# Small walking humanoid for a research lab

**Who and why**
- A university group that studies walking control needs a small two-legged humanoid robot that runs untethered on a desk or lab floor.
- Trials end in falls, so it must be cheap to run and quick to put right.

**What it must do**
- Walk forward at one step a second.
- Sidestep at least 50 mm with both soles flat, and turn at least 20° in a step.
- Squat to a 90° knee bend with flat soles.
- Look 45° to each side and 20° up and down, sending pictures to a host computer.
- Hold a 30 g object in each hand with the arm level.
- Report body tilt and where the ground pushes on each foot.

**Limits**
- Height: at most 420 mm, standing straight with arms down.
- Mass: at most 2.5 kg, ready to walk.
- Supply: carried on board, 6 V nominal, to suit the lab's equipment.
- Power: 30 W average while walking, for at least 0.3 hours.

**Surroundings**
- Dry, indoor, level floors.
- It often falls from standing onto a hard floor and should carry on without repair.

**Service**
- Any motor can be unplugged after removing no more than one cover.
- One person can repair it with hand tools.

**Volume and cost**
- Two robots a year.
- A middle-priced laboratory tool: cost matters, but less than repeatable walking.

**Maker**
- A small sheet-metal and machining shop, with one fitter for assembly.
- No money for moulds or press tools.

**Design reasoning**

## What walking asks of the joints

I size for 2.1 kg, or 21 N. The trunk, head and arms weigh about 0.8 kg, and a leg with its hip bracket 0.66 kg.

- **Hip roll, on one foot:** the trunk lies 29 mm from the standing hip and the free leg 58 mm. 9.81 × (0.8 × 0.029 + 0.66 × 0.058) = 0.60 N m. I estimate 0.9 N m in the worst stance.
- **Knee, bent 60° on one foot:** 1.8 kg × 9.81 × 82 mm × sin 30° = 0.72 N m.
- **Shoulder, arm level:** 9.81 × (0.115 × 0.052 + 0.030 × 0.12) = 0.09 N m, and about 0.1 at the worst angle.

## Design decisions

1. **Twenty-four axes.** Placing a flat sole anywhere, at any heading, takes six axes a leg. A five-axis leg without yaw would have to skid to turn. Each arm has five axes and the neck two.

2. **Bought position servos.** Own gearmotors would mean 48 small gearboxes a year for one fitter. Three kinds are enough:

| Place | Lasting / stall torque, N m | Mass, g |
|---|---|---|
| Hip roll, hip pitch, knee | 0.9 / 2.7 | 62 |
| Hip yaw, ankles | 0.4 / 1.1 | 55 |
| Arms, neck | 0.12 / 0.35 | 20 |

   The first two share a case, so one carrier shape serves hip and ankle. Using the 55 g servo in the arms and neck would add 12 × 35 = 420 g and pass 2.5 kg.

3. **Crossed servos at hip and ankle.** The roll and pitch axes lie 4 mm apart in one folded carrier. Two upright servos stacked ear to ear would put them 34 mm apart. Over hip and ankle that adds 60 mm, making the robot 424 mm tall.

4. **A bearing pair at hip yaw.** Hung on the servo, the leg's weight and the 0.6 N m tilting moment would pass through a 5.9 mm spline and an M3 screw. Two 25 × 32 × 4 mm bearings carry them instead. The spline floats in its horn and gives torque only.

5. **A second bearing opposite the horn.** All ten leg pitch and roll joints have a flanged 3 × 8 mm idler, and shoulder roll and elbow a 2 × 5 mm one. The outer rings slip into their seats with retaining compound, so no press force bends a free fork leg.

6. **An open frame of 5052 aluminium sheet.** Printed nylon, at about 1.7 GPa against 70, needs 3.45 times the thickness for equal bending stiffness. The 2 mm inner shin plate would become 6.9 mm. With the legs parallel only 6.6 mm separates the screw heads on the two shins, so the legs would collide.

7. **Batteries in the shins.** Two 112 g packs there, not in the chest about 190 mm higher, lower the centre of mass by 0.224 × 190 / 2.1 = 20 mm. The price is 0.112 × 9.81 × 0.10 = 0.11 N m more at the hip when the leg is held level. Each pack feeds one side's twelve servos through its own 15 A fuse.

8. **Feet that stand on their sensors.** The sole is 55 × 95 mm. Four 12 mm rubber pucks, each on a force cell, are all that touches the floor. On one foot each cell gets about 5 N, in a range of 0.2 to 20 N.

9. **Fixed fingers.** The load is wedged between rubber pads. A gripping servo near the hand adds 0.02 × 9.81 × 0.12 = 0.02 N m and uses up the shoulder's margin.

10. **Bumpers and covers for falls.** Acetal pegs stand out at hips and ankles, and nylon ones at the shoulders. The chest and back covers stand on the boards' standoffs, which lead a blow into the frame and spare the plugs. Steel sleeves carry screw clamping past the plastic.

11. **Leads with slack.** Flat leads are tied beside the joints and hang free from tie to tie, longer than the joint ranges ask. All 24 servo sockets are on the outer face of the back board.

## Making two a year

- **Laser-cut and folded sheet:** 1.2 mm for light arm plates and the head plate, 1.5 mm for about half of the leg parts and the shoulder brackets, 2 mm wherever it is tapped, which gives M2 five turns. Inside bend radius equals thickness. Bearing seats are reamed.
- **Milled 6061:** pelvis, thigh blocks and upper arm carriers, which need deep pockets or threads in several faces.
- **Turned:** yaw hubs, posts, knee spacers, ear bushes and head knob in 6061; hip and ankle pegs in acetal.
- **Powder-printed PA12:** covers, toe guards, shoulder pegs, lead clips, wrist housings, hands and head shell, with no moulds.
- **Other pieces:** rubber pads and the acrylic visor are cut flat; the four circuit boards are FR4.
- **Bought:** servos, horns, bearings, packs, sensors, Wi-Fi module, connectors and fasteners.

## Building and servicing

1. Fit posts and the inertial module to the pelvis.
2. Press the yaw bearings on their hubs and into the pelvis; add keepers, horns, shims and hip yokes, then the yaw servos from above.
3. Build servo carriers, thighs and feet as separate groups, and join them into legs.
4. Hang each leg on its rear horn. Its front idler centres the pivot arm before the arm's screws are tightened.
5. Add chest floor, sides, front, boards and switch.
6. Add neck, head and arms.
7. Plug and tie the leads, then fit both covers.

Six screws release the back cover. Machine screws have low-strength thread lock, so they come out with hand tools.

## Check against the brief

- **Height, 420 mm:** met; 364 mm over the knob with legs straight.
- **Mass, 2.5 kg:** met by the parts' sum of about 2.1 kg. My budget was 1.9 kg, so this is an overrun; to be weighed.
- **One step a second:** to be tested. Raising and lowering the knee 40° averages 80°/s, against a rated 270°/s.
- **Sidestep, 50 mm:** met in reach; the ankle's 25° of roll allows 180 × sin 25° = 76 mm. Balance during the step is to be tested.
- **Turn, 20°:** met in reach, as hip yaw has 30° each way; balance is to be tested.
- **Squat:** met in reach; a 90° knee needs about 45° at hip and ankle, and the ankle has 50°. Balance is to be tested.
- **Look round:** met, with 60° of pan, 30° of upward tilt and at least 26° of downward tilt at any pan. A wired socket alone would give no pictures while the robot runs free, so a Wi-Fi module on the controller board carries them and the tilt and force reports. It takes 0.35 A while it sends, which brings the logic feed from 0.15 to 0.5 A, behind a 1 A fuse. Diode, wires and regulator then lose about 0.4 + 0.1 + 0.3 = 0.8 V, so 3.3 V asks for 4.1 V at the packs; they keep 4.7 V with every servo stalled. The module's reach across the lab is to be tested.
- **30 g a hand:** met on torque, about 0.1 against 0.12 N m; the wedge grip is to be tested.
- **Tilt and ground force:** met in normal stance, and reported live by the same Wi-Fi module. Missed with all the weight on one corner, where 21 N just exceeds a cell's range. Cells of a wider range must replace these, chosen once landing loads are measured. Like the bearing pairs asked for below, they aren't in the model that follows yet and hold up release.
- **6 V, 30 W, 0.3 hours:** to be tested. Two packs hold 2 × 6 × 1.6 = 19.2 Wh, or 0.64 hours nominal. I estimate 2 × 2.5 × 5.8 = 29 W for the servo rails in walking. The logic feed adds 0.15 × 5.8 = 0.9 W, but 0.5 × 5.8 = 2.9 W while the Wi-Fi module sends, so steady sending would bring the robot to about 32 W, over the limit. Before release, either the gait must draw about 2 W less or the module must send for only about 5% of the time.
- **Unplugging:** met, behind one cover.
- **Repair with hand tools:** met for servos, boards and bolted pieces, but not yet for the yaw bearings and clinched nuts, which need a press until there is a repair kit. The kit isn't in the model yet and has to be drawn. It must hold spare sheet parts with their nuts already clinched in, and spare yaw hubs with their bearings already pressed on. Its M6 bolt, bridge and turned cup draw a hub out of the pelvis and the new one in. The outer rings' 0.01 mm of interference resists with about 500 N, which the bolt gives at 0.2 × 500 × 0.006 = 0.6 N m. Slip fits would need no bolt, but would leave the outer rings to the keepers alone in a fall.
- **Falls without repair:** missed at arms and neck, and to be tested elsewhere. Shoulder pitch, arm yaw, wrist and neck rely on the servos' own bearings, and a hard fall on an arm can break one. These joints must get a bearing pair on the horn's side, as hip yaw has; its room, and its weight against the shoulder's torque margin, have to be worked out.
- **Cost:** not shown; bought parts and shop hours for two robots must be priced, and the buyer asked for a ceiling.

Other weak spots:

- Hip roll has no lasting margin in its worst stance. Its root-mean-square torque over a whole step, which sets the motor's heating, must be worked out, and a stronger servo fitted if that comes near 0.9 N m.
- An ankle holds the full weight continuously only within 0.4 / 21 = 19 mm of its axis, so the gait must keep off toe and heel.
- There are no brakes; without power the robot folds.
- Arms can't hang closer than 15°, or the hands meet the hip pegs.
- The controller must keep leg from leg, and the shoulder pegs from the turned head.

design.py (build123d, millimetres) builds the pieces and their assembly, and ends with product, the parts list, where each made piece names the folder of its shop programs. Its other words: bodies: what moves as one, the first standing still; joins: how the copies of a body hold; joints: a tree, each at 0 in the pose drawn; cables: drawn only; order: each copy with the way it comes from, and how far; show: about six seconds of the product at work; yearly: how many are made in a year; spec: the ratings, loads, sizes and flows of such a product; drives: what moves each axis; tools: tool points with their payload; balances: it walks, flies, swims or balances. Part 1 of 4:

FILE: design.py
"""Mk.5 compact humanoid: 24 servo axes in an open frame of aluminium plates. It faces -y; its left side is +x."""

import math
from collections import defaultdict
from types import SimpleNamespace

from build123d import *


# Stock and holes. Every fold has an inside radius of one thickness.
THIN, SHEET, THICK = 1.2, 1.5, 2  # light arm plates, legs, and all sheet that is tapped
M2, M3 = 2, 3
CLEAR = {M2: 2.4, M3: 3.4}
PITCH = {M2: 0.4, M3: 0.5}
PAN_HEAD = {M2: (4, 1.6), M3: (5.6, 2.4)}  # ISO 7045
SUNK_HEAD = 4.5  # ISO 10642, M2
BOARD_HOLE = 2.2  # M2, close
TAPPING, TAPPING_PILOT, TAPPING_HEAD = 2.2, 1.7, (4.2, 1.83)
M3_SPACER = (6, 3.2)  # outside and bore
NUT = SimpleNamespace(flats=4, high=1.6, edge=0.25)  # ISO 4032, M2
SLEEVE = SimpleNamespace(long=2, d=3, bore=2.1, hole=3.2)  # takes a screw's pull past the plastic
PEG_SLEEVE = SimpleNamespace(long=6, d=4.5, bore=3.2, hole=4.6)  # the same for M3
WASHER = SimpleNamespace(t=0.3, d=5, bore=2.2)  # ISO 7089, M2
STANDOFF = SimpleNamespace(flats=4, stud=4)  # male-female, M2
THREAD_DEPTH, SHORT_THREAD, RUN_OUT = 5.5, 4.5, 1.5  # blind M2 holes
MILL_CORNER = 2.1
CLINCH = SimpleNamespace(hole=4.2, d=6.3, high=1.5, shank=0.9)
TIGHT, BONDED, SEAT_EDGE = 0.01, 0.02, 0.3  # a pressed bearing's interference, a bonded one's play, and the lead-in of a seat in sheet

# Servos. The ears' underside is z = 0, the output is on z, and the long end lies at -x.
LEG_SERVO = SimpleNamespace(  # standard 40 x 20 footprint, ear holes of 4.4 on 48 x 10, 25-tooth spline
    length=40, width=20, axis=10, up=9, down=20, ear=7, ear_t=2.5, hole=4, eyelet=4.4, across=(-5, 5), boss=13, boss_h=1.2, gear=10,
    spline=5.9, teeth=25, screw=M3, face=14.5, floor=1.2, horn=20, horn_t=2.5, hub=9, hub_h=3.5, circle=14, pilot=6.2)
SMALL_SERVO = SimpleNamespace(  # micro footprint, ear holes 28 apart, 21-tooth spline
    length=23, width=12, axis=6, up=6, down=16, ear=4.5, ear_t=2, hole=2.5, eyelet=2.3, across=(0,), boss=11, boss_h=2.5, gear=5.6,
    spline=4.8, teeth=21, screw=M2, face=12, floor=1, horn=15, horn_t=2, hub=6.8, hub_h=3, circle=10, pilot=4.6)
for _servo in (LEG_SERVO, SMALL_SERVO):
    _servo.tail = _servo.length - _servo.axis
    _servo.near, _servo.far = _servo.axis + _servo.hole, _servo.tail + _servo.hole
    _servo.holes = [(x, y) for x in (_servo.near, -_servo.far) for y in _servo.across]
EAR_BUSH = SimpleNamespace(d=LEG_SERVO.eyelet - 0.1, long=LEG_SERVO.ear_t - 0.1, flange=6, flange_t=0.5, edge=0.3)  # centres an M2 screw in a leg servo's ear
LEAD_RISE, LEAD_WAY = 3, 4  # a lead leaves the case's short end so far over its floor, and takes a channel so wide
PLAY = 0.3  # round a servo's case in its window
HORN_ARM = SimpleNamespace(reach=19.5, root=5, tip=2.8, angle=28, screws=(8.5, 17))  # the dark horn on each shoulder
NUT_PLATE_WIDE = 6

# Bearings
LEG_IDLER = SimpleNamespace(bore=3, d=8, wide=4, flange=9.5, flange_t=0.9, race=4.6, shim=6, shim_t=0.5)  # F693ZZ
ARM_IDLER = SimpleNamespace(bore=2, d=5, wide=2.5, flange=6.2, flange_t=0.6, race=2.9, shim=3.5, shim_t=0.3)  # MF52ZZ
YAW_BEARING = SimpleNamespace(bore=25, d=32, wide=4, flange=32, flange_t=0, race=27.3, shim=29.4)  # 6705ZZ, two to a hip
LEG_GAP = LEG_IDLER.wide - LEG_IDLER.flange_t - SHEET + LEG_IDLER.shim_t
SHIN_SHIM = LEG_IDLER.shim_t + THICK - SHEET  # the shin's inner plate is thicker than the yokes
ARM_GAP = ARM_IDLER.wide - ARM_IDLER.flange_t - THIN + ARM_IDLER.shim_t
SHOULDER_GAP = ARM_GAP + THIN - SHEET  # the shoulder bracket is thicker than the arm plates

SPLAY = 7  # both legs, outward
ARM_LIFT = {1: 25, -1: 20}  # left and right arm, outward

# Leg, from the hip roll axis: x outward, z up the leg
HIP_X, ANKLE_Z = 29, 29
OFFSET, THIGH, SHIN = 4, 82, 90  # roll axis to pitch axis, then from pitch axis to pitch axis
LEG = THIGH + SHIN + 2 * OFFSET
HIP_Z = ANKLE_Z + LEG * math.cos(math.radians(SPLAY))
ANKLE_X = HIP_X + LEG * math.sin(math.radians(SPLAY))
POST_D, POST, SPACER, KNEE_SPACER = 4, 23, 4, 8
POST_EDGE, POST_HEAD, SPACER_BORE, LEAD_IN = 0.2, 1.5, 2.2, 0.4
EARS_X = 11.5  # the seat of the pitch servos' ears
BACK_X = EARS_X - POST  # inside of the plate behind a pitch servo
FORK_IN, FORK_OUT = BACK_X - SHEET - LEG_GAP, EARS_X + LEG_SERVO.face  # inside faces of the thigh yoke and shin
FORK_MID, FORK_W = (FORK_IN + FORK_OUT) / 2, FORK_OUT - FORK_IN
EYE = 10.5  # radius of a leg plate round its axis

# Servo carrier, as it stands in the ankle
ROLL_EARS_Y = -(LEG_SERVO.width / 2 + 0.5 + LEG_SERVO.down)
ROLL_HORN_Y = ROLL_EARS_Y - LEG_SERVO.face
CARRIER_WALL_Y, CARRIER_WALL = 17, (-7, 21)  # outside of the idler wall; its bottom and top
CARRIER_WALL_X, CARRIER_TAB_X, CARRIER_SLIT = 21, 9, (7, 11)
CARRIER_HOLES = SimpleNamespace(d=2, at=[(18, 18), (-4, 18)])

# Hip
HIP_YOKE_TOP, HIP_YOKE_HALF = 24, 10.5
HIP_FLANGE_Y = -20.1  # where the hip plate lies
HIP_PLATE_SCREWS = [(14, 10), (20.5, 16)]
PIVOT_ARM_SCREWS = [(0, 10), (0, 16.5), (-7.5, 12.5)]
PIVOT_DISC, PIVOT_STEM, PIVOT_LOBE = 12.5, 7, 8
YAW_SHIM = SimpleNamespace(t=1.2, d=28, bore=20)  # DIN 988, between hip yoke and inner rings
YAW_SEAT = 2 * YAW_BEARING.wide
HUB = SimpleNamespace(floor=6, flange=27, flange_t=0.8, play=0.1, relief=0.5)  # the yaw horn lies on its floor, and it ends short of shim and yoke
HUB_H = YAW_SHIM.t + YAW_SEAT + HUB.flange_t
SPLINE_FLOAT = 0.3  # between the end of the yaw servo's spline and its horn
KEEPER = SimpleNamespace(x=18, lug=3)  # a screw and washer on each side of the outer rings
GUARD_FOOT, HIP_PEG_DROP, PEG_STEM = 30, 7, 10  # the guard's low screw and its peg, below the pitch axis
HIP_PEG = SimpleNamespace(d=12, long=20, grip=PEG_SLEEVE.long, edge=2.5)
ANKLE_PEG = SimpleNamespace(d=17, long=21, grip=PEG_SLEEVE.long, neck=9, neck_h=2, tip=9)
PEG_BORE = 6

# Thigh, from the hip pitch axis
YOKE_DROP, YOKE_HALF = 39, 7.5
BLOCK_HALF, BLOCK_BAR, BLOCK_WINDOW = 8, 4, (9, 6)
BLOCK_TOP = -YOKE_DROP - SHEET
BLOCK_SCREWS = [(x, y) for x in (-8, 19.5) for y in (-2.2, 2.2)]
BLOCK_RELIEF = SimpleNamespace(d=3, at=(EARS_X + 0.7, BLOCK_TOP - BLOCK_BAR - 0.7))
THIGH_OUT_X = EARS_X + LEG_SERVO.ear_t + KNEE_SPACER
THIGH_HALF = 13

# Shin, from the knee axis
PACK = SimpleNamespace(wide=31, cell=17, long=51, deep=32, edge=1.5)  # five 2/3 A cells in a sleeve, two lying on three
CRADLE_Y, CRADLE_FOOT, CRADLE_FLANGE = -21, -47, (-39, -22)
CRADLE_SCREWS = [(-14.5, -25.5), (-14.5, -35.5)]
CRADLE_STOP = SimpleNamespace(half=5, reach=11, top=CRADLE_FOOT + PACK.long + 2 * THICK + 0.7)  # folded over the pack
PACK_Z = CRADLE_FOOT + THICK + PACK.long / 2
SHIN_POST_AT = (6, -32)
SHIN_RELIEF = [(-10, -43, 2), (-10, -50, 3)]  # in the inner plate's front edge, for the instep at full ankle pitch
STRAP = SimpleNamespace(wide=2.5, t=1, head=(5, 4.7, 3.6))
CLIP = SimpleNamespace(t=1.5, wide=6, top=3, shelf=-4.5, out=6, end=-16, lip=1.2)  # guides the ankle leads
SHIN_COVER = SimpleNamespace(z=-37, long=50, wide=24, wall=1.2, floor=SLEEVE.long, mouth=12)
SENSOR_BOARD = SimpleNamespace(long=46, wide=20, t=1, holes=[(-12, 0), (12, 0)])

# Foot, from the ankle roll axis
SOLE = SimpleNamespace(wide=55, long=95, corner=12, out=3, pad=1, pad_d=12)
CELL = SimpleNamespace(d=18.3, t=0.5, x=17, y=37, tail=7.6, turn=2.5, stub=1.5, window=9)  # force cells under the sole
SOLE_TOP = SOLE.pad + CELL.t + THICK - ANKLE_Z
HEEL_Y, HEEL_HALF = CARRIER_WALL_Y + LEG_GAP, 8
SOLE_Y = (ROLL_HORN_Y + HEEL_Y) / 2
SOLE_SCREWS = [(x, y) for x in (-6, 6) for y in (-22, 22)]
INSTEP = SimpleNamespace(inner=-16, foot=29, knee=16, top=11, kink=12, lean=22, flap=13)
TOE_GUARD = SimpleNamespace(wide=15, top=10, thick=4, toe=10, seat=2.5, screw=-16)

# Pelvis and chest
PELVIS_LOBE, PELVIS_FRONT, PELVIS_BACK = 18.5, -10, 38
PELVIS_LOW = HIP_Z + HIP_YOKE_TOP + YAW_SHIM.t
PELVIS_TOP = HIP_Z + HIP_YOKE_TOP + HUB.floor + SPLINE_FLOAT + LEG_SERVO.face - LEG_SERVO.ear_t
PELVIS_H = PELVIS_TOP - PELVIS_LOW
PELVIS_POCKET = SimpleNamespace(play=0.7, deep=8.2, corner=2.6, throat=30)
PELVIS_HOLLOW = SimpleNamespace(y=18, wide=26, long=22, roof=3, corner=4)
PELVIS_RECESS = SimpleNamespace(y=27.5, wide=23, long=16, deep=6.5)  # under each yaw servo
PELVIS_POSTS = [(x, y) for x in (-9, 9) for y in (-6, 33)]
PELVIS_BORE, PELVIS_BORE_H = 4.6, 4
KEEPERS = [(side * HIP_X + way * KEEPER.x, 0) for side in (1, -1) for way in (1, -1)]
GYRO = SimpleNamespace(wide=24, long=18, t=1.5, can=(12, 14, 4), holes=[(-9, 0), (9, 0)])
CHEST_Z = PELVIS_TOP + POST + THICK  # top of the chest floor; heights in the chest count from here
FLOOR_HALF = 40
SHOULDER = (39, 9, 40.5)  # where the pitch and roll axes meet
PITCH_EARS_X = 0.5 + SMALL_SERVO.down
SIDE_X = PITCH_EARS_X + SMALL_SERVO.ear_t
CHEST_HALF, CHEST_FRONT, CHEST_FLANGE = 27.5, -24, (6, 34.3)
CHEST_FACE = CHEST_FRONT - THICK
SIDE_FEET = [(25, -10), (25, 24)]
DECK, NECK_Y = 38.5, -12
BOARD_SCREWS = [(x, z) for x in (-24.5, 24.5) for z in (9, 32)]
PELVIS_SCREWS = [(-14, -32), (14, -32)]
CONTROLLER = SimpleNamespace(low=-48, high=38, t=1.6, corner=2, slot=(30, 6), slot_z=20,
                             posts=[(-16.5, 31), (16.5, 31), (-7, -34), (7, -34)], screws=[(-21, -8), (21, -8)])  # the cover stands on the posts
SERVO_BOARD = SimpleNamespace(low=-36, high=56, t=1.6, corner=2, posts=BOARD_SCREWS + PELVIS_SCREWS)
SERVO_BOARD_Y = PELVIS_BACK + SPACER + SERVO_BOARD.t
EH = SimpleNamespace(long=10, wide=3.8, high=6, wall=0.5, floor=1.5, key=3.3, head=2)  # JST EH, three-way, for the servo leads
XT30 = SimpleNamespace(long=10.2, wide=5.2, high=9, wall=0.6, floor=3, key=2, head=7, pitch=5, pin=1.9, back=4)  # for the shin packs
GH = SimpleNamespace(axis=2, reach=4.5)  # JST GH, side entry, for signals: the lead's height over the board, and the plug's end from the socket's middle
PLUG_GRIP = 0.02  # a plug's interference in its socket
SOCKET_X, SOCKET_LOW, SOCKET_PITCH = 15.5, -10.5, 5.2  # two columns of servo sockets, one for each side
SOCKET_ROWS = ["hip pitch", "hip roll", "ankle roll", "ankle pitch", "knee", "hip yaw", "wrist", "elbow", "arm yaw", "shoulder roll", "shoulder pitch", "neck"]
PACK_SOCKET, FOOT_SOCKET, LINK_SOCKET = (CHEST_HALF - XT30.high, -21), (24.3, -7), (0, 52)  # on the servo board, facing its edges
CONTROLLER_SOCKETS = {"link": (-13.5, 8), "inertial": (-1.2, 8), "camera": (8.6, 8), "switch": (17.2, 8)}  # under the chest cover, facing the slot
RADIO = SimpleNamespace(wide=13.2, long=16.6, t=0.8, can=(12, 10.5, 1.6), antenna=5.5, at=(6, -12))  # on the controller board, over a window of the chest front
SWITCH_Z = -56
SWITCH_L = 15  # rim length, in front of the panel
SWITCH_W = 10.5  # rim width
SWITCH_RIM = 1.5  # rim thickness
SWITCH_CUT_L = 13.5  # cut-out length
SWITCH_CUT_W = 8.5  # cut-out width
SWITCH_PANEL_MIN = 0.8  # thinnest panel
SWITCH_PANEL_MAX = 2  # thickest panel
SWITCH_DEPTH = 10.5  # body depth behind the panel's front, without the tabs
SWITCH_TILT = 11  # tilt of the rocker to either side
SWITCH_TAB_W = 2.8  # width of the push-on tabs
SWITCH_TAB_L = 6  # length of the tabs
SWITCH_TABS = [[0, 0], [5, 0]]  # tabs' places, x and y

# Covers over both boards; x and y are those of the board
COVER = SimpleNamespace(wall=1.2, face=1.5, boss=6, edge=1)
CHEST_COVER = SimpleNamespace(room=10, half=CHEST_HALF, corner=2)
BACK_COVER = SimpleNamespace(room=15, half=29, corner=3, mouth=10, mouths=[(-29, 5), (13, 28), (36, 52)], top_mouth=50, rib=(7, 3))
STANDOFFS = (SPACER, CHEST_COVER.room, BACK_COVER.room)
BUZZER, LAMP = SimpleNamespace(at=(18, -40), d=9), SimpleNamespace(at=(-21, -34.5), d=2.5)
RESET = SimpleNamespace(at=(-20, -27), side=7, deep=0.6, hole=2.5)  # pressed with a pin
SERVICE_PORT, PROGRAM_PORT = SimpleNamespace(at=(0, -42.5), size=(17, 9)), SimpleNamespace(at=(-18, -41.5), size=(14, 7))

# Arm, from the shoulder roll axis: x outward, z up the arm
CARRIER_X = PITCH_EARS_X + SMALL_SERVO.face - SHOULDER[0]
ARM_FORK = SMALL_SERVO.face + SMALL_SERVO.down + 0.5 + THICK + ARM_GAP  # between a horn and the plate opposite
ROLL_Y = SMALL_SERVO.face - ARM_FORK / 2
CARRIER_SKIRT, SKIRT_HOLE_Z = -30, -25.5
BRACKET_X, BRACKET_TOP, BRACKET_LOW = 13.7, 10.5, -23.5
SHELF_HALF = 11.5
ARM_EYE, ARM_PLATE_HALF = 7.5, 8.5
YAW_X, ELBOW_Z = 28, -47
YAW_EARS_Z = BRACKET_TOP - SHEET - SMALL_SERVO.face
ARM_IN = 19
ARM_OUT = ARM_IN + ARM_FORK
ARM_CARRIER = SimpleNamespace(half=5, bar=(-31, -21), inner=(-23.5, -28.5), outer=(-14, -26), slot=(14, 5), notch=7.2)
ARM_FLANGE = [(39, -4), (35.5, -18), (40, -32)]  # the free edge of the upper arm plate's flange
ELBOW_EARS_X = ARM_OUT - SMALL_SERVO.face
FOREARM_IN, FOREARM_OUT = ARM_IN + ARM_GAP + THICK, ELBOW_EARS_X + SMALL_SERVO.ear_t
FOREARM_END, FOREARM_HALF = -76, 9
FOREARM_SCREWS = [(-5, -72.5), (5, -72.5)]
WRIST_X, WRIST_Z = 34, -92.5
WRIST_ROWS = [  # z, x from and to, y from and to
    (FOREARM_END - 0.2, 21.2, 44, -12.5, 22.5), (-89, 23.5, 45, -12.5, 23.5), (-101, 26, 45, -12.5, 23.5)]
PALM_T, FINGER_WIDE = SLEEVE.long, 10
FINGER_PAD = SimpleNamespace(long=8, t=1, sunk=0.5)  # rubber, on the inside of finger and thumb
FINGERS = [[(6, 0), (10, 0), (10.5, -9), (7.5, -20), (5, -20), (7, -9)], [(-8.5, 0), (-5, 0), (-5.5, -10), (-3, -22), (-5.5, -22), (-8.5, -10)]]
GRIP_FACES = [FINGERS[0][4:6], FINGERS[1][2:4]]
SHOULDER_PEG = {  # rows of height over the bracket, x of the middle, half width and half depth
    1: [(0, 31, 6, 5.5), (5, 33.5, 6.5, 5.5), (10, 36, 6.5, 5.3), (13.5, 38, 5, 4), (15, 39, 1.5, 1.2)],
    -1: [(0, 26, 10.5, 5.5), (7, 29.5, 10, 5.5), (14, 33, 8.3, 5.3), (20.5, 36.5, 5.5, 4), (23.5, 38.5, 1.5, 1.2)]}
PEG_FOOT, PEG_LEAN = SLEEVE.long, 32  # they lean back, to pass behind the head while it faces forward

# Head, from the tilt axis
NECK_RISE, NECK_LEG_X = 15, -8.3
HEAD = SimpleNamespace(half=28, deep=24, high=12, facet=10, back_facet=12.5, wall=1.6, boss=5.6)
HEAD_SCREWS = [(side * x, y) for side in (1, -1) for x, y in ((24, -12), (20.5, 13))]
HEAD_CABLE_HOLE = (13, 3)
VISOR = SimpleNamespace(half=17.5, top=11, t=2, screws=(7, 1.8))
CAMERA = SimpleNamespace(  # serial JPEG module on a 28 x 20 board
    wide=28, high=20, t=1.2, y=-15.2, z=1.5, lens_x=-8, holder=10, holder_h=4, lens=8, lens_h=7, socket=(7, 4, 3), socket_at=(-3, 4), guide=1.2)
KNOB = SimpleNamespace(d=12, neck=7, high=9, cap=4.5, edge=0.8, thread=5, y=-8)

# Cable ties. Each goes through a slot, round the strip beside it, and round the leads that run along the plate's edge.
TIE_SLOT, TIE_STRIP = (2, 3.5), 3
TIES = {"Waist tie": 10, "Lead tie": 6, "Limb tie": 3.5}  # across the bundle
FLOOR_TIES_Y, BOARD_TIE_X, ARM_TIE_AT = (-13, 32), 22, 0.3
HIP_TIE_Z, THIGH_TIE_Z, ANKLE_TIE_Z, HEEL_TIE_Z = 13.5, -68, 11, -15


def outline(corners, radius=0):
    """A face through corners (u, v), all rounded by radius, or (u, v, own radius)."""
    with BuildSketch() as face:
        Polygon(*[corner[:2] for corner in corners], align=None)
        for u, v, *own in corners:
            if round_by := (own[0] if own else radius):
                fillet(face.vertices().sort_by_distance((u, v, 0))[0], round_by)
    return face.sketch


def both_sides(corners):
    """The corners of one half of an outline, followed by their mirror images in u."""
    return [*corners, *[(-u, *rest) for u, *rest in reversed(corners)]]


def fold(corner, a, b, t):
    """The section of a bend between two walls whose outsides meet at corner and leave it along a and b."""
    corner, a, b = Vector(corner), Vector(a), Vector(b)
    half, inward = math.radians(a.get_angle(b) / 2), (a + b).normalized()
    centre = corner + inward * 2 * t / math.sin(half)
    rays = [(corner + a * 2 * t / math.tan(half) - centre).normalized(), -inward, (corner + b * 2 * t / math.tan(half) - centre).normalized()]
    inner, outer = ([centre + ray * r for ray in rays] for r in (t, 2 * t))
    return Face(Wire([Edge.make_three_point_arc(*inner), Edge.make_line(inner[2], outer[2]), Edge.make_three_point_arc(*outer[::-1]), Edge.make_line(outer[0], inner[0])]))


def blind_hole(d, deep, pilot=None):
    """A hole down from z = 0, with the drill's point; a tapped one has its pilot run on past the thread."""
    r, end = (pilot or d) / 2, deep + (RUN_OUT if pilot else 0)
    step = [(d / 2, -deep)] if pilot else []
    with BuildPart() as hole:
        with BuildSketch(Plane.XZ):
            Polygon((0, 0), (d / 2, 0), *step, *[(r, -deep)] * bool(pilot), (r, -end), (0, -end - r * math.tan(math.radians(31))), align=None)
        revolve(axis=Axis.Z)
    return hole.part


def tapped(d=M2, deep=THREAD_DEPTH):
    return blind_hole(d, deep, d - PITCH[d])


def bearing_seat(bearing, t):
    """A reamed seat down from z = 0 through sheet, with its lead-in."""
    r = (bearing.d + BONDED) / 2
    with BuildPart() as seat:
        with BuildSketch(Plane.XZ):
            Polygon((0, 0), (r + SEAT_EDGE, 0), (r, -SEAT_EDGE), (r, -t), (0, -t), align=None)
        revolve(axis=Axis.Z)
    return seat.part


def horn_screws(servo, count=4, turn=0):
    """Where the screws stand on a horn's bolt circle."""
    angles = [math.radians(turn + 360 * k / count) for k in range(count)]
    return [(servo.circle / 2 * math.cos(a), servo.circle / 2 * math.sin(a)) for a in angles]


def horn_holes(servo, count=4, turn=0, centre=None, hole=CLEAR[M2]):
    """The holes of a plate that lies on a horn."""
    with BuildSketch() as holes:
        Circle((centre or servo.pilot) / 2)
        with Locations(*horn_screws(servo, count, turn)):
            Circle(hole / 2)
    return holes.sketch


def serration(servo, grow=0):
    """The section of an output spline."""
    corners = [((servo.spline / 2 - 0.3 * (k % 2) + grow), math.pi * k / servo.teeth) for k in range(2 * servo.teeth)]
    return outline([(r * math.cos(a), r * math.sin(a)) for r, a in corners])


def facing(point, z, x=None):
    """A place at point with its z, and its x if that matters, along the given ways."""
    return Location(Plane(point, x or ((1, 0, 0) if abs(z[0]) < 0.9 else (0, 1, 0)), z))


def tie_slot(edge, outward):
    """The slot for a cable tie, behind a point on a plate's edge that faces the angle outward."""
    with BuildSketch() as slot:
        with Locations(Location(edge, outward)):
            with Locations((-TIE_STRIP - TIE_SLOT[0] / 2, 0)):
                RectangleRounded(*TIE_SLOT, 0.5)
    return slot.sketch


def handed(part, side):
    """The left piece as it is, or its mirror image for the right."""
    return part if side > 0 else mirror(part, about=Plane.XZ)


X, Y, Z, IN, FRONT, DOWN = (1, 0, 0), (0, 1, 0), (0, 0, 1), (-1, 0, 0), (0, -1, 0), (0, 0, -1)
ON_FLOOR, UNDER = (Align.CENTER, Align.CENTER, Align.MIN), (Align.CENTER, Align.CENTER, Align.MAX)


# Pelvis and hips

def pelvis_pockets():
    servo = LEG_SERVO
    with BuildSketch() as pockets:
        with Locations(*[(side * HIP_X, servo.length / 2 - servo.axis) for side in (1, -1)]):
            RectangleRounded(servo.width + 2 * PELVIS_POCKET.play, servo.length + 2 * PELVIS_POCKET.play, PELVIS_POCKET.corner)
    return pockets.sketch


def make_pelvis():
    """Holds both yaw servos, output down, over the bearings that carry the body. Its top is z = 0."""
    servo, arm = LEG_SERVO, LEG_SERVO.width / 2 + 4
    hips = [(side * HIP_X, 0) for side in (1, -1)]
    with BuildPart() as pelvis:
        with BuildSketch() as plan:
            add(outline(both_sides([(HIP_X + arm, PELVIS_BACK, 4), (HIP_X + arm, PELVIS_FRONT)])))
            with Locations(*hips):
                Circle(PELVIS_LOBE)
            with Locations(*KEEPERS):
                Circle(KEEPER.lug)
            fillet([v for v in plan.vertices() if v.Y < PELVIS_LOBE and abs(v.Y) > 1], 6)
        extrude(amount=-PELVIS_H)
        extrude(pelvis_pockets(), amount=-PELVIS_POCKET.deep, mode=Mode.SUBTRACT)
        with Locations(*[(x, y, -PELVIS_H) for x, y in hips]):  # 6705 seats, and room for the hubs' flanges above them
            Cylinder((YAW_BEARING.d - TIGHT) / 2, YAW_SEAT, align=ON_FLOOR, mode=Mode.SUBTRACT)
            Cylinder(PELVIS_POCKET.throat / 2, PELVIS_H - PELVIS_POCKET.deep + 0.5, align=ON_FLOOR, mode=Mode.SUBTRACT)
            Cone(YAW_BEARING.d / 2 + SEAT_EDGE, YAW_BEARING.d / 2 - SEAT_EDGE, 2 * SEAT_EDGE, align=ON_FLOOR, mode=Mode.SUBTRACT)
        for hollow, xs, deep in ((PELVIS_HOLLOW, [0], PELVIS_H - PELVIS_HOLLOW.roof), (PELVIS_RECESS, [-HIP_X, HIP_X], PELVIS_RECESS.deep)):  # lightening
            with BuildSketch(Plane.XY.offset(-PELVIS_H)):
                with Locations(*[(x, hollow.y) for x in xs]):
                    RectangleRounded(hollow.wide, hollow.long, PELVIS_HOLLOW.corner)
            extrude(amount=deep, mode=Mode.SUBTRACT)
        with Locations(*[(x + across, -along) for x, _ in hips for along, across in servo.holes], *[facing((x, y, -PELVIS_H), DOWN) for x, y in KEEPERS]):
            add(tapped(deep=SHORT_THREAD), mode=Mode.SUBTRACT)
        with Locations(*[(x, y + PELVIS_HOLLOW.y) for x, y in GYRO.holes]):
            Hole(M2 / 2)
        with Locations(*[facing((x, y, -PELVIS_H), DOWN) for x, y in PELVIS_POSTS]):
            CounterBoreHole(CLEAR[M2] / 2, PELVIS_BORE / 2, PELVIS_BORE_H)
        with Locations(*[facing((x, PELVIS_BACK, CHEST_Z + z - PELVIS_TOP), Y) for x, z in PELVIS_SCREWS]):
            add(tapped(), mode=Mode.SUBTRACT)
    return pelvis.part


def make_yaw_hub():
    """A cup for the yaw horn. The horn's screws clamp both inner rings between its flange and the shim on the hip yoke, which is z = 0."""
    with BuildPart() as hub:
        with Locations((0, 0, HUB.relief + YAW_SHIM.t)):
            Cylinder((YAW_BEARING.bore + TIGHT / 2) / 2, YAW_SEAT - HUB.relief, align=ON_FLOOR)
        chamfer(hub.edges().filter_by(GeomType.CIRCLE).sort_by(Axis.Z)[0], LEAD_IN)
        with Locations((0, 0, HUB.relief)):
            Cylinder((YAW_SHIM.bore - HUB.play) / 2, YAW_SHIM.t, align=ON_FLOOR)
        with Locations((0, 0, HUB_H)):
            Cylinder(HUB.flange / 2, HUB.flange_t, align=UNDER)
            Hole((LEG_SERVO.horn + HUB.play) / 2, HUB_H - HUB.floor)
        extrude(horn_holes(LEG_SERVO), amount=HUB_H, dir=Z, mode=Mode.SUBTRACT)
    return hub.part


def make_hip_yoke(side=1):
    """Hangs from the yaw hub; its back leg takes the roll horn, and its front flange the hip plate."""
    t, half, back = THICK, HIP_YOKE_HALF, THICK - ROLL_HORN_Y
    below = HIP_YOKE_TOP - 2 * t
    with BuildPart() as yoke:
        with BuildSketch(Plane.XY.offset(HIP_YOKE_TOP)):
            add(outline(both_sides([(half, HIP_FLANGE_Y + 2 * t), (half, back - 2 * t)])))
            with Locations(*horn_screws(LEG_SERVO)):  # the top bridges the shim's bore, and is whole between its screws
                Circle(CLEAR[M2] / 2, mode=Mode.SUBTRACT)
        extrude(amount=-t)
        extrude(fold((0, back, HIP_YOKE_TOP), FRONT, DOWN, t), amount=half, both=True)
        extrude(fold((0, HIP_FLANGE_Y, HIP_YOKE_TOP), Y, DOWN, t), amount=half, both=True)
        with BuildSketch(Plane.XZ.offset(-back)):
            add(outline(both_sides([(half, below), (half, 0)])))
            Circle(half)
            add(horn_holes(LEG_SERVO), mode=Mode.SUBTRACT)
            add(tie_slot((half, HIP_TIE_Z), 0), mode=Mode.SUBTRACT)
        extrude(amount=t)
        with BuildSketch(Plane.XZ.offset(-HIP_FLANGE_Y)):
            add(outline([(-half, below), (-half, 6, 2), (17, 6, 2), (24, 13, 2), (24, below - 1, 2), (half, below - 1), (half, below)]))
            with Locations(*HIP_PLATE_SCREWS, *PIVOT_ARM_SCREWS):
                Circle(M2 / 2, mode=Mode.SUBTRACT)
        extrude(amount=-t)
    return handed(yoke.part, side)


def make_hip_plate():
    with BuildPart() as plate:
        with BuildSketch(Plane.XZ):
            add(outline([(-11, 20), (-11, -3), (-5, -10), (15, -10), (24, 1), (25, 14), (14, 36), (-3, 36)], 3))
            Circle(LEG_IDLER.d / 2 + 0.5, mode=Mode.SUBTRACT)
            with Locations(*HIP_PLATE_SCREWS, *PIVOT_ARM_SCREWS):
                Circle(CLEAR[M2] / 2, mode=Mode.SUBTRACT)
        extrude(amount=THICK / 2, both=True)
    return plate.part


def make_pivot_arm():
    """Carries the hip roll idler, which centres it on the servo's axis before its own screws go in."""
    half, top = PIVOT_STEM / 2, PIVOT_ARM_SCREWS[1][1] + PIVOT_STEM / 2
    (x, z), lobe = PIVOT_ARM_SCREWS[2], PIVOT_LOBE / 2
    with BuildPart() as arm:
        with BuildSketch(Plane.XZ):
            Circle(PIVOT_DISC / 2)
            add(outline([(half, 0), (half, top, 2), (-half, top, 2), (-half, z + lobe, 0.8), (x - lobe, z + lobe, 1.5), (x - lobe, z - lobe, 1.5),
                         (-half, z - lobe, 0.8), (-half, 0)]))
            with Locations(*PIVOT_ARM_SCREWS):
                Circle(CLEAR[M2] / 2, mode=Mode.SUBTRACT)
        extrude(amount=THICK / 2, both=True)
        with Locations(*[facing((0, way * THICK / 2, 0), (0, way, 0)) for way in (1, -1)]):
            add(bearing_seat(LEG_IDLER, THICK), mode=Mode.SUBTRACT)
    return arm.part


def make_servo_carrier(side=1):
    """Holds a pitch servo on posts and a roll servo on two tabs, with an idler nut opposite each horn."""
    servo, t, web = LEG_SERVO, SHEET, BACK_X - SHEET
    front, back, (low, high) = ROLL_EARS_Y + 2 * t, CARRIER_WALL_Y - 2 * t, CARRIER_WALL
    tabs = [(-servo.axis - servo.ear, -servo.axis - PLAY), (servo.tail + PLAY, servo.tail + servo.ear)]
    (a, b), (c, d) = tabs
    with BuildPart() as carrier:
        with BuildSketch(Plane.YZ.offset(web)):
            add(outline([(front, a), (-16, a, 3), (-12, -13.5, 3), (9, -13.5, 2), (9, low, 1), (back, low), (back, high), (9, high, 1), (9, 38, 2), (6, 41, 2),
                         (-6, 41, 2), (-11, 35, 2), (-23, 35, 1), (-25, d, 1), (front, d), (front, c), (-21, c, 1.5), (-21, b, 1.5), (front, b)]))
            with Locations((-14.5, 10)):
                SlotOverall(20, 6, rotation=90, mode=Mode.SUBTRACT)
            with Locations((0, OFFSET + 19)):
                SlotOverall(18, 10, rotation=90, mode=Mode.SUBTRACT)
            with Locations((0, OFFSET)):
                Circle(CLINCH.hole / 2, mode=Mode.SUBTRACT)
            with Locations(*[(across, OFFSET - along) for along, across in servo.holes]):
                Circle(CLEAR[M2] / 2, mode=Mode.SUBTRACT)
        extrude(amount=t)
        for z0, z1 in tabs:
            extrude(fold((web, ROLL_EARS_Y, (z0 + z1) / 2), X, Y, t), amount=(z1 - z0) / 2, both=True)
        with BuildSketch(Plane.XZ.offset(-ROLL_EARS_Y)):
            for z0, z1 in tabs:
                add(outline([(web + 2 * t, z0), (CARRIER_TAB_X, z0, 1.5), (CARRIER_TAB_X, z1, 1.5), (web + 2 * t, z1)]))
            with Locations(*[(across, -along) for along, across in servo.holes]):
                Circle(CLEAR[M2] / 2, mode=Mode.SUBTRACT)
        extrude(amount=-t)
        extrude(fold((web, CARRIER_WALL_Y, (low + high) / 2), X, FRONT, t), amount=(high - low) / 2, both=True)
        with BuildSketch(Plane.XZ.offset(-CARRIER_WALL_Y)):
            add(outline([(web + 2 * t, low), (14, low, 2), (CARRIER_WALL_X, 0, 2), (CARRIER_WALL_X, high, 1), (web + 2 * t, high)]))
            Circle(CLINCH.hole / 2, mode=Mode.SUBTRACT)
            with Locations((CARRIER_SLIT[0], high)):
                SlotOverall(2 * CARRIER_SLIT[1], t, rotation=90, mode=Mode.SUBTRACT)
            with Locations(*CARRIER_HOLES.at):
                Circle(CARRIER_HOLES.d / 2, mode=Mode.SUBTRACT)
            add(tie_slot((CARRIER_WALL_X, ANKLE_TIE_Z), 0), mode=Mode.SUBTRACT)
        extrude(amount=t)
    return handed(carrier.part, side)


def make_post(long=POST, head=POST_HEAD):
    """A round post, tapped M2 at both ends. Its head seats a servo's ear."""
    with BuildPart() as post:
        Cylinder(POST_D / 2, long, align=ON_FLOOR)
        if head:
            with Locations((0, 0, long)):
                Cylinder(EAR_BUSH.flange / 2, head, align=UNDER)
        ends = post.edges().filter_by(GeomType.CIRCLE).sort_by(Axis.Z)
        chamfer([ends[0], ends[-1]], POST_EDGE)
        with Locations(facing((0, 0, long), Z), facing((0, 0, 0), DOWN)):
            add(tapped(), mode=Mode.SUBTRACT)
    return post.part


def make_shin_post():
    return make_post(FORK_W, head=0)


def make_spacer(long, d, bore):
    with BuildPart() as spacer:
        Cylinder(d / 2, long, align=ON_FLOOR)
        Hole(bore / 2)
    return spacer.part


def make_ear_bush(high=EAR_BUSH.flange_t):
    """Its spigot fills a leg servo's ear hole, and its flange, on z = 0, clamps the ear."""
    with BuildPart() as bush:
        Cylinder(EAR_BUSH.d / 2, EAR_BUSH.long, align=UNDER)
        chamfer(bush.edges().filter_by(GeomType.CIRCLE).sort_by(Axis.Z)[0], EAR_BUSH.edge)
        Cylinder(EAR_BUSH.flange / 2, high, align=ON_FLOOR)
        Hole(SPACER_BORE / 2)
    return bush.part


def make_knee_spacer():
    return make_ear_bush(KNEE_SPACER)


# Thigh

GUARD_SCREWS = horn_screws(LEG_SERVO, 2)
THIGH_HOLES = [(across, -THIGH - along) for along, across in LEG_SERVO.holes]


def make_thigh_yoke():
    """The fork on the hip pitch servo's horn and idler."""
    t, knee = SHEET, BLOCK_TOP + 2 * SHEET
    leg = outline(both_sides([(YOKE_HALF, knee), (YOKE_HALF, knee + 4), (EYE, -12), (EYE, 0)]))
    with BuildPart() as yoke:
        with BuildSketch(Plane.XY.offset(BLOCK_TOP)):
            with Locations((FORK_MID, 0)):
                Rectangle(FORK_W - 2 * t, 2 * YOKE_HALF)
            with Locations(*BLOCK_SCREWS):
                Circle(CLEAR[M2] / 2, mode=Mode.SUBTRACT)
        extrude(amount=t)
        extrude(fold((FORK_IN - t, 0, BLOCK_TOP), X, Z, t), amount=YOKE_HALF, both=True)
        extrude(fold((FORK_OUT + t, 0, BLOCK_TOP), IN, Z, t), amount=YOKE_HALF, both=True)
        with BuildSketch(Plane.YZ.offset(FORK_IN - t)):
            add(leg)
            Circle(EYE)
            with Locations((0, -19)):
                SlotOverall(18, 7, rotation=90, mode=Mode.SUBTRACT)
        extrude(amount=t)
        with Locations(facing((FORK_IN - t, 0, 0), IN)):
            add(bearing_seat(LEG_IDLER, t), mode=Mode.SUBTRACT)
        with BuildSketch(Plane.YZ.offset(FORK_OUT)):
            add(leg)
            Circle(EYE)
            add(horn_holes(LEG_SERVO), mode=Mode.SUBTRACT)
            with Locations((0, -GUARD_FOOT)):
                Circle(CLINCH.hole / 2, mode=Mode.SUBTRACT)
        extrude(amount=t)
    return yoke.part


def make_hip_guard():
    """Stands off the thigh yoke, over the horn's screws, and carries the hip peg."""
    with BuildPart() as guard:
        with BuildSketch(Plane.YZ):
            add(outline(both_sides([(7, 8), (12, 3), (12, -16), (7, BLOCK_TOP)]), 2))
            with Locations(*GUARD_SCREWS):
                Circle(CLEAR[M2] / 2, mode=Mode.SUBTRACT)
            with Locations((0, -GUARD_FOOT)):
                Circle(CLEAR[M3] / 2, mode=Mode.SUBTRACT)
            with Locations((0, -HIP_PEG_DROP)):
                Circle(CLINCH.hole / 2, mode=Mode.SUBTRACT)
            with Locations((0, -19.5)):
                SlotOverall(11, 6, rotation=90, mode=Mode.SUBTRACT)
        extrude(amount=THICK)
    return guard.part


def thigh_block_outline(inside=0):
    low, bar, end = LEG_SERVO.tail + PLAY - THIGH, BLOCK_TOP - BLOCK_BAR, THIGH_OUT_X + SHEET
    return outline([(BACK_X, BLOCK_TOP), (BACK_X, low), (EARS_X, low), (EARS_X, bar, inside), (end, bar), (end, BLOCK_TOP)])


def make_thigh_block():
    """Joins yoke and thigh plates, and takes the knee servo's upper ear."""
    with BuildPart() as block:
        with BuildSketch(Plane.XZ):
            add(thigh_block_outline())
            with Locations(BLOCK_RELIEF.at):  # for the ear's corner
                Circle(BLOCK_RELIEF.d / 2, mode=Mode.SUBTRACT)
            with Locations((0, BLOCK_TOP - BLOCK_WINDOW[1] / 2 - 2.6)):
                RectangleRounded(*BLOCK_WINDOW, MILL_CORNER, mode=Mode.SUBTRACT)
        extrude(amount=BLOCK_HALF, both=True)
        for x, way in ((BACK_X, IN), (EARS_X, X)):
            with Locations(*[facing((x, y, LEG_SERVO.far - THIGH), way) for y in LEG_SERVO.across]):
                Cylinder(M2 / 2, POST / 2, align=UNDER, mode=Mode.SUBTRACT)
        with Locations(*[(x, y, BLOCK_TOP) for x, y in BLOCK_SCREWS if x > EARS_X]):
            Hole(M2 / 2, BLOCK_BAR)
        with Locations(*[(x, y, BLOCK_TOP) for x, y in BLOCK_SCREWS if x < EARS_X]):
            add(tapped(deep=SHORT_THREAD), mode=Mode.SUBTRACT)
    return block.part


def thigh_plate_outline():
    top, end = BLOCK_TOP - BLOCK_BAR - PLAY, -THIGH - LEG_SERVO.near - 3.3
    with BuildSketch() as plate:
        add(outline(both_sides([(BLOCK_HALF + 0.3, top), (THIGH_HALF, top - 15), (THIGH_HALF, -THIGH - 9), (7.5, end)]), 2))
        with Locations(*THIGH_HOLES):
            Circle(CLEAR[M2] / 2, mode=Mode.SUBTRACT)
        with Locations((0, 21 - THIGH)):
            SlotOverall(15, 11, rotation=90, mode=Mode.SUBTRACT)
        for way in (1, -1):  # the front one is used
            add(tie_slot((way * THIGH_HALF, THIGH_TIE_Z), 90 - 90 * way), mode=Mode.SUBTRACT)
    return plate.sketch


def make_thigh_inner_plate():
    with BuildPart() as plate:
        with BuildSketch(Plane.YZ):
            add(thigh_plate_outline())
            with Locations((0, -THIGH)):
                Circle(CLINCH.hole / 2, mode=Mode.SUBTRACT)
        extrude(amount=-SHEET)
    return plate.part


def make_thigh_outer_plate():
    with BuildPart() as plate:
        with BuildSketch(Plane.YZ):
            add(thigh_plate_outline())
            with Locations((0, -THIGH)):
                Circle(LEG_SERVO.horn / 2 + 0.6, mode=Mode.SUBTRACT)
        extrude(amount=SHEET)
    return plate.part


def make_hip_peg():
    """A bumper on the side of the hip."""
    with BuildPart() as peg:
        Cylinder(HIP_PEG.d / 2, HIP_PEG.long, align=ON_FLOOR)
        fillet(peg.edges().filter_by(GeomType.CIRCLE).sort_by(Axis.Z)[-1], HIP_PEG.edge)
        with Locations((0, 0, HIP_PEG.long)):
            CounterBoreHole(PEG_SLEEVE.hole / 2, PEG_BORE / 2, HIP_PEG.long - HIP_PEG.grip)
    return peg.part


def make_ankle_peg():
    """Its neck stands between the horn's screws, and the servo's centre screw goes through it in a steel sleeve."""
    peg, r = ANKLE_PEG, ANKLE_PEG.d / 2
    with BuildPart() as bumper:
        with BuildSketch(Plane.XZ):
            with BuildLine():
                Polyline((peg.tip / 2, peg.long), (0, peg.long), (0, 0), (peg.neck / 2, 0), (peg.neck / 2, peg.neck_h), (r, peg.neck_h), (r, peg.long / 3))
                TangentArc((r, peg.long / 3), (peg.tip / 2, peg.long), tangent=(0, 1))
            make_face()
        revolve(axis=Axis.Z)
        with Locations((0, 0, peg.long)):
            CounterBoreHole(PEG_SLEEVE.hole / 2, PEG_BORE / 2, peg.long - peg.grip)
    return bumper.part


# Shin

SHIN_COVER_SCREWS = [(across, SHIN_COVER.z + along) for along, across in SENSOR_BOARD.holes]


def shin_plate_outline(relief=()):
    """From knee to ankle, with a lobe to the front for the battery cradle. Its x is the leg's y."""
    with BuildSketch() as plate:
        add(outline([(EYE, 0), (-EYE, 0), (-EYE, -12, 3), (-19, -21, 3), (-19, -41, 3), *relief, (-12, -54, 3), (-12, -66, 3), (-EYE, -SHIN),
                     (EYE, -SHIN), (12, -66, 3), (12, -12, 3)]))
        with Locations((0, 0), (0, -SHIN)):
            Circle(EYE)
        with Locations(*CRADLE_SCREWS, SHIN_POST_AT):
            Circle(CLEAR[M2] / 2, mode=Mode.SUBTRACT)
    return plate.sketch


def make_shin_inner_plate():
    with BuildPart() as plate:
        with BuildSketch(Plane.XZ):
            add(shin_plate_outline(SHIN_RELIEF))
            with Locations(*SHIN_COVER_SCREWS):
                Circle(M2 / 2, mode=Mode.SUBTRACT)
            with Locations((0, -71)):
                SlotOverall(16, 9, rotation=90, mode=Mode.SUBTRACT)
        extrude(amount=THICK / 2, both=True)
        with Locations(*[facing((0, way * THICK / 2, z), (0, way, 0)) for way in (1, -1) for z in (0, -SHIN)]):
            add(bearing_seat(LEG_IDLER, THICK), mode=Mode.SUBTRACT)
    return plate.part


def make_shin_outer_plate():
    with BuildPart() as plate:
        with BuildSketch(Plane.XZ):
            add(shin_plate_outline())
            add(horn_holes(LEG_SERVO), mode=Mode.SUBTRACT)
            with Locations((0, -SHIN)):
                add(horn_holes(LEG_SERVO, centre=CLEAR[M3]), mode=Mode.SUBTRACT)
            with Locations((-4, -29)):
                SlotOverall(20, 9, rotation=90, mode=Mode.SUBTRACT)
            with Locations((0, -61)):
                SlotOverall(28, 10, rotation=90, mode=Mode.SUBTRACT)
        extrude(amount=SHEET / 2, both=True)
    return plate.part


def make_battery_cradle():
    """Ties the shin plates together, and holds a pack between its lip and its stop. Its x is the leg's y."""
    t, half, pack, (low, high) = THICK, FORK_W / 2, PACK.wide / 2, CRADLE_FLANGE
    face, lip, stop = CRADLE_Y - t, pack - 1.5, CRADLE_STOP
    with BuildPart() as cradle:
        with BuildSketch(Plane.YZ.offset(face)):
            add(outline(both_sides([(lip, CRADLE_FOOT + 2 * t), (lip, low, 1), (half - 2 * t, low), (half - 2 * t, high), (pack, high, 0.3), (pack, -6, 3),
                                    (stop.half, -6, 2), (stop.half, stop.top - 2 * t)])))
            with Locations((0, (low + high) / 2)):
                SlotOverall(16, 8, mode=Mode.SUBTRACT)
        extrude(amount=t)
        for side in (1, -1):
            extrude(fold((face, side * half, (low + high) / 2), X, (0, -side, 0), t), amount=(high - low) / 2, both=True)
            with BuildSketch(Plane.XZ.offset(side * (half - t / 2))):
                add(outline([(face + 2 * t, low), (-9, low, 2), (-9, high, 2), (face + 2 * t, high)]))
                with Locations(*CRADLE_SCREWS):
                    Circle(M2 / 2, mode=Mode.SUBTRACT)
            extrude(amount=t / 2, both=True)
        for z, way, wide, reach in ((CRADLE_FOOT, 1, lip, 15), (stop.top, -1, stop.half, stop.reach)):
            extrude(fold((CRADLE_Y, 0, z), IN, (0, 0, way), t), amount=wide, both=True)
            with BuildSketch(Plane.XY.offset(z)):
                add(outline([(CRADLE_Y - 2 * t, -wide), (CRADLE_Y - 2 * t, wide), (face - reach, wide, 3), (face - reach, -wide, 3)]))
            extrude(amount=way * t)
    return cradle.part


def make_lead_clip():
    """A hook on the outside of the shin. Its back is x = 0."""
    t, finger, foot = CLIP.t, CLIP.out - CLIP.t, SLEEVE.long
    with BuildPart() as clip:
        with BuildSketch(Plane.XZ):
            add(outline([(0, CLIP.top), (0, CLIP.shelf - t), (finger, CLIP.shelf - t, 0.8), (finger, CLIP.end + 3), (finger - CLIP.lip, CLIP.end + 1.5, 0.5), (finger, CLIP.end),
                         (CLIP.out, CLIP.end, 0.6), (CLIP.out, CLIP.shelf, 2), (foot, CLIP.shelf, 0.8), (foot, CLIP.top, 0.6)]))
        extrude(amount=CLIP.wide / 2, both=True)
        with Locations(facing((foot, 0, 0), X)):
            Hole(SLEEVE.hole / 2, foot)
    return clip.part


def make_shin_cover():
    """A tray over the foot sensor board, with a mouth for the leads at each end. Its rim is z = 0."""
    cover, room = SHIN_COVER, SPACER + SENSOR_BOARD.t
    with BuildPart() as tray:
        with BuildSketch():
            RectangleRounded(cover.long, cover.wide, 3)
        extrude(amount=room + cover.floor)
        chamfer(tray.faces().sort_by(Axis.Z)[-1].edges(), 0.6)
        with BuildSketch():
            RectangleRounded(cover.long - 2 * cover.wall, cover.wide - 2 * cover.wall, 3 - cover.wall)
        extrude(amount=room, mode=Mode.SUBTRACT)
        Box(cover.long, cover.mouth, SPACER, align=ON_FLOOR, mode=Mode.SUBTRACT)
        with Locations(*SENSOR_BOARD.holes):
            Hole(SLEEVE.hole / 2)
    return tray.part


def make_foot_sensor_board():
    with BuildPart() as board:
        with BuildSketch():
            RectangleRounded(SENSOR_BOARD.long, SENSOR_BOARD.wide, 2)
            with Locations(*SENSOR_BOARD.holes):
                Circle(BOARD_HOLE / 2, mode=Mode.SUBTRACT)
        extrude(amount=SENSOR_BOARD.t)
    return board.part


# Foot

def make_foot_yoke(side=1):
    """The flared instep on the ankle roll horn, a web on the sole, and the heel with the idler."""
    t, step, heel = SHEET, INSTEP, HEEL_HALF
    front, back, knee = ROLL_HORN_Y - t, HEEL_Y + t, SOLE_TOP + 2 * t
    lean = math.radians(step.lean)
    up, run = Vector(0, math.sin(lean), math.cos(lean)), 2 * t * math.tan(lean / 2)
    with BuildPart() as yoke:
        with BuildSketch(Plane.XY.offset(SOLE_TOP)):
            add(outline([(step.inner, front + 2 * t), (step.foot, front + 2 * t), (step.foot, front + 9, 3), (10, front + 28, 5), (10, back - 8, 2), (heel, back - 6, 2),
                         (heel, back - 2 * t), (-heel, back - 2 * t), (-heel, back - 6, 2), (-10, back - 8, 2), (-10, front + 18, 5), (step.inner, front + 12, 3)]))
            with Locations(*[(x, SOLE_Y + y) for x, y in SOLE_SCREWS]):
                Circle(CLEAR[M2] / 2, mode=Mode.SUBTRACT)
            with Locations((0, SOLE_Y)):
                SlotOverall(30, 9, rotation=90, mode=Mode.SUBTRACT)
        extrude(amount=t)
        extrude(fold(((step.inner + step.foot) / 2, front, SOLE_TOP), Y, Z, t), amount=(step.foot - step.inner) / 2, both=True)
        with BuildSketch(Plane.XZ.offset(-front)):
            add(outline([(step.inner, knee), (step.foot, knee), (step.foot, knee + 3, 3), (step.knee + 3, 1, 10), (step.knee, step.kink - run), (step.inner, step.kink - run)]))
            add(horn_holes(LEG_SERVO, turn=45), mode=Mode.SUBTRACT)
            with Locations((0, TOE_GUARD.screw)):
                Circle(CLINCH.hole / 2, mode=Mode.SUBTRACT)
        extrude(amount=-t)
        extrude(fold(((step.inner + step.knee) / 2, front, step.kink), DOWN, up, t), amount=(step.knee - step.inner) / 2, both=True)
        with BuildSketch(Plane((0, front, step.kink), X, Vector(X).cross(up))):
            add(outline([(step.inner, run), (step.knee, run), (step.top, step.flap, 2), (step.inner, step.flap, 2)]))
        extrude(amount=-t)
        extrude(fold((0, back, SOLE_TOP), FRONT, Z, t), amount=heel, both=True)
        with BuildSketch(Plane.XZ.offset(-back)):
            add(outline(both_sides([(heel, knee), (heel, 0)])))
            Circle(heel)
            add(tie_slot((-heel, HEEL_TIE_Z), 180), mode=Mode.SUBTRACT)
        extrude(amount=t)
        with Locations(facing((0, back, 0), Y)):
            add(bearing_seat(LEG_IDLER, t), mode=Mode.SUBTRACT)
    return handed(yoke.part, side)


def make_sole():
    """Its top is z = 0. The yoke lies toward its inner edge."""
    with BuildPart() as sole:
        with BuildSketch():
            RectangleRounded(SOLE.wide, SOLE.long, SOLE.corner)
            with Locations(*[(x, 0) for x in (-CELL.x, CELL.x)]):  # the force cells' tails turn up through these
                RectangleRounded(CELL.window, CELL.window, 1, mode=Mode.SUBTRACT)
        extrude(amount=-THICK)
        with Locations(*[facing((x - SOLE.out, y, -THICK), DOWN) for x, y in SOLE_SCREWS]):
            CounterSinkHole(CLEAR[M2] / 2, SUNK_HEAD / 2, counter_sink_angle=90)
    return sole.part


def make_sole_pad():
    """A puck on the middle of a force cell. Only the four pucks touch the floor, so all of the foot's load passes through the cells."""
    with BuildPart() as pad:
        Cylinder(SOLE.pad_d / 2, SOLE.pad, align=ON_FLOOR)
    return pad.part


def make_toe_guard():
    """The dark strip down the instep; it bridges the horn's screws, and the sole keeps it from turning. Its back is x = 0."""
    guard, bridge = TOE_GUARD, LEG_SERVO.circle / 2 + 0.8
    with BuildPart() as strip:
        with BuildSketch(Plane.XZ):
            add(outline([(0, SOLE_TOP + 0.2), (guard.toe, SOLE_TOP + 0.2), (guard.toe, SOLE_TOP + 4, 3), (guard.thick, -bridge, 10), (guard.thick, guard.top, 2), (0, guard.top),
                         (0, bridge), (2, bridge - 0.5), (2, 0.5 - bridge), (0, -bridge)]))
        extrude(amount=guard.wide / 2, both=True)
        with Locations(facing((guard.toe, 0, guard.screw), X)):
            CounterBoreHole(CLEAR[M3] / 2, PEG_BORE / 2, guard.toe - guard.seat)
    return strip.part

# Chest

def make_chest_floor():
    """Lies on the pelvis posts, over the yaw servos. Its top is z = 0."""
    with BuildPart() as floor:
        with BuildSketch():
            add(outline(both_sides([(CHEST_HALF, CHEST_FRONT + 1), (FLOOR_HALF, -18), (FLOOR_HALF, PELVIS_BACK - 1)]), 3))
            with Locations(*[(side * x, y) for side in (1, -1) for x, y in SIDE_FEET]):
                Circle(M2 / 2, mode=Mode.SUBTRACT)
            for side in (1, -1):
                for y in FLOOR_TIES_Y:
                    add(tie_slot((side * FLOOR_HALF, y), 90 - 90 * side), mode=Mode.SUBTRACT)
            with Locations((0, 13.5)):
                RectangleRounded(28, 28, 5, mode=Mode.SUBTRACT)
        extrude(amount=-THICK)
        with Locations(*PELVIS_POSTS):
            CounterSinkHole(CLEAR[M2] / 2, SUNK_HEAD / 2, counter_sink_angle=90)
    return floor.part


def make_chest_side(side=1):
    """Carries a shoulder pitch servo in its notch, and a board on each flange."""
    servo, t, (_, y, z), (low, high) = SMALL_SERVO, THICK, SHOULDER, CHEST_FLANGE
    front, back, foot = CHEST_FRONT + 2 * t, PELVIS_BACK - 2 * t, (-15, 29)
    near, far, seat = y - servo.axis - PLAY, y + servo.tail + PLAY, z - servo.width / 2 - PLAY
    with BuildPart() as plate:
        with BuildSketch(Plane.YZ.offset(SIDE_X)):
            add(outline([(foot[0], 2 * t), (foot[1], 2 * t), (foot[1], low, 1), (back, low), (back, high), (far + 6, high, 1), (far + 6, z + 4, 2), (far, z + 4, 0.5), (far, seat),
                         (near, seat), (near, z + 4, 0.5), (near - 5.2, z + 4, 2), (near - 5.2, high, 1), (front, high), (front, low), (foot[0], low, 1)]))
            with Locations((7, 18)):
                RectangleRounded(40, 16, 5, mode=Mode.SUBTRACT)
            with Locations(*[(y - along, z) for along, _ in servo.holes]):
                Circle(M2 / 2, mode=Mode.SUBTRACT)
        extrude(amount=t)
        extrude(fold((SIDE_X, sum(foot) / 2, 0), X, Z, t), amount=(foot[1] - foot[0]) / 2, both=True)
        with BuildSketch():
            add(outline([(SIDE_X + 2 * t, foot[0]), (29, foot[0], 2), (29, foot[1], 2), (SIDE_X + 2 * t, foot[1])]))
            with Locations(*SIDE_FEET):
                Circle(CLEAR[M2] / 2, mode=Mode.SUBTRACT)
        extrude(amount=t)
        for face, way in ((CHEST_FRONT, 1), (PELVIS_BACK, -1)):
            extrude(fold((SIDE_X, face, (low + high) / 2), X, (0, way, 0), t), amount=(high - low) / 2, both=True)
            with BuildSketch(Plane.XZ.offset(-face)):
                add(outline([(SIDE_X + 2 * t, low), (CHEST_HALF, low, 1.5), (CHEST_HALF, high, 1.5), (SIDE_X + 2 * t, high)]))
                with Locations(*[at for at in BOARD_SCREWS if at[0] > 0]):
                    Circle(M2 / 2, mode=Mode.SUBTRACT)
            extrude(amount=-way * t)
    return handed(plate.part, side)


def make_chest_front():
    """Lies behind the controller board; its deck carries the neck servo, and its tongue the switch."""
    servo, t, face, tongue = SMALL_SERVO, THICK, CHEST_FACE, 10.5
    with BuildPart() as plate:
        with BuildSketch(Plane.XZ.offset(-face)):
            add(outline(both_sides([(CHEST_HALF, DECK - 2 * t), (CHEST_HALF, -20, 3), (tongue, -32, 3), (tongue, SWITCH_Z - 7.5, 2)])))
            with Locations((0, 17)):
                RectangleRounded(32, 20, 4, mode=Mode.SUBTRACT)
            with Locations((0, -13)):
                RectangleRounded(30, 16, 4, mode=Mode.SUBTRACT)
            with Locations((0, SWITCH_Z)):
                Rectangle(SWITCH_CUT_L, SWITCH_CUT_W, mode=Mode.SUBTRACT)
            with Locations(*BOARD_SCREWS):
                Circle(CLEAR[M2] / 2, mode=Mode.SUBTRACT)
            with Locations(*CONTROLLER.posts, *CONTROLLER.screws):
                Circle(M2 / 2, mode=Mode.SUBTRACT)
        extrude(amount=-t)
        extrude(fold((0, face, DECK), Y, DOWN, t), amount=CHEST_HALF, both=True)
        with BuildSketch(Plane.XY.offset(DECK)):
            add(outline(both_sides([(CHEST_HALF, face + 2 * t), (CHEST_HALF, NECK_Y + 3, 2), (CHEST_HALF - 6, NECK_Y + 9, 2)])))
            with Locations((servo.length / 2 - servo.axis, NECK_Y)):
                Rectangle(servo.length + 2 * PLAY, servo.width + 2 * PLAY, mode=Mode.SUBTRACT)
            with Locations(*[(-along, NECK_Y) for along, _ in servo.holes]):
                Circle(M2 / 2, mode=Mode.SUBTRACT)
        extrude(amount=-t)
    return plate.part


def board_outline(board, half=CHEST_HALF, corner=None, inset=0):
    """Its y is the height over the chest floor."""
    with BuildSketch() as shape:
        with Locations((0, (board.low + board.high) / 2)):
            RectangleRounded(2 * (half - inset), board.high - board.low - 2 * inset, (corner or board.corner) - inset)
    return shape.sketch


def make_controller_board():
    with BuildPart() as bare:
        with BuildSketch():
            add(board_outline(CONTROLLER))
            with Locations(*CONTROLLER.posts, *CONTROLLER.screws):
                Circle(BOARD_HOLE / 2, mode=Mode.SUBTRACT)
            with Locations((0, CONTROLLER.slot_z)):  # the signal plugs pass here, to their sockets on the front
                SlotOverall(*CONTROLLER.slot, mode=Mode.SUBTRACT)
        extrude(amount=CONTROLLER.t)
    return bare.part
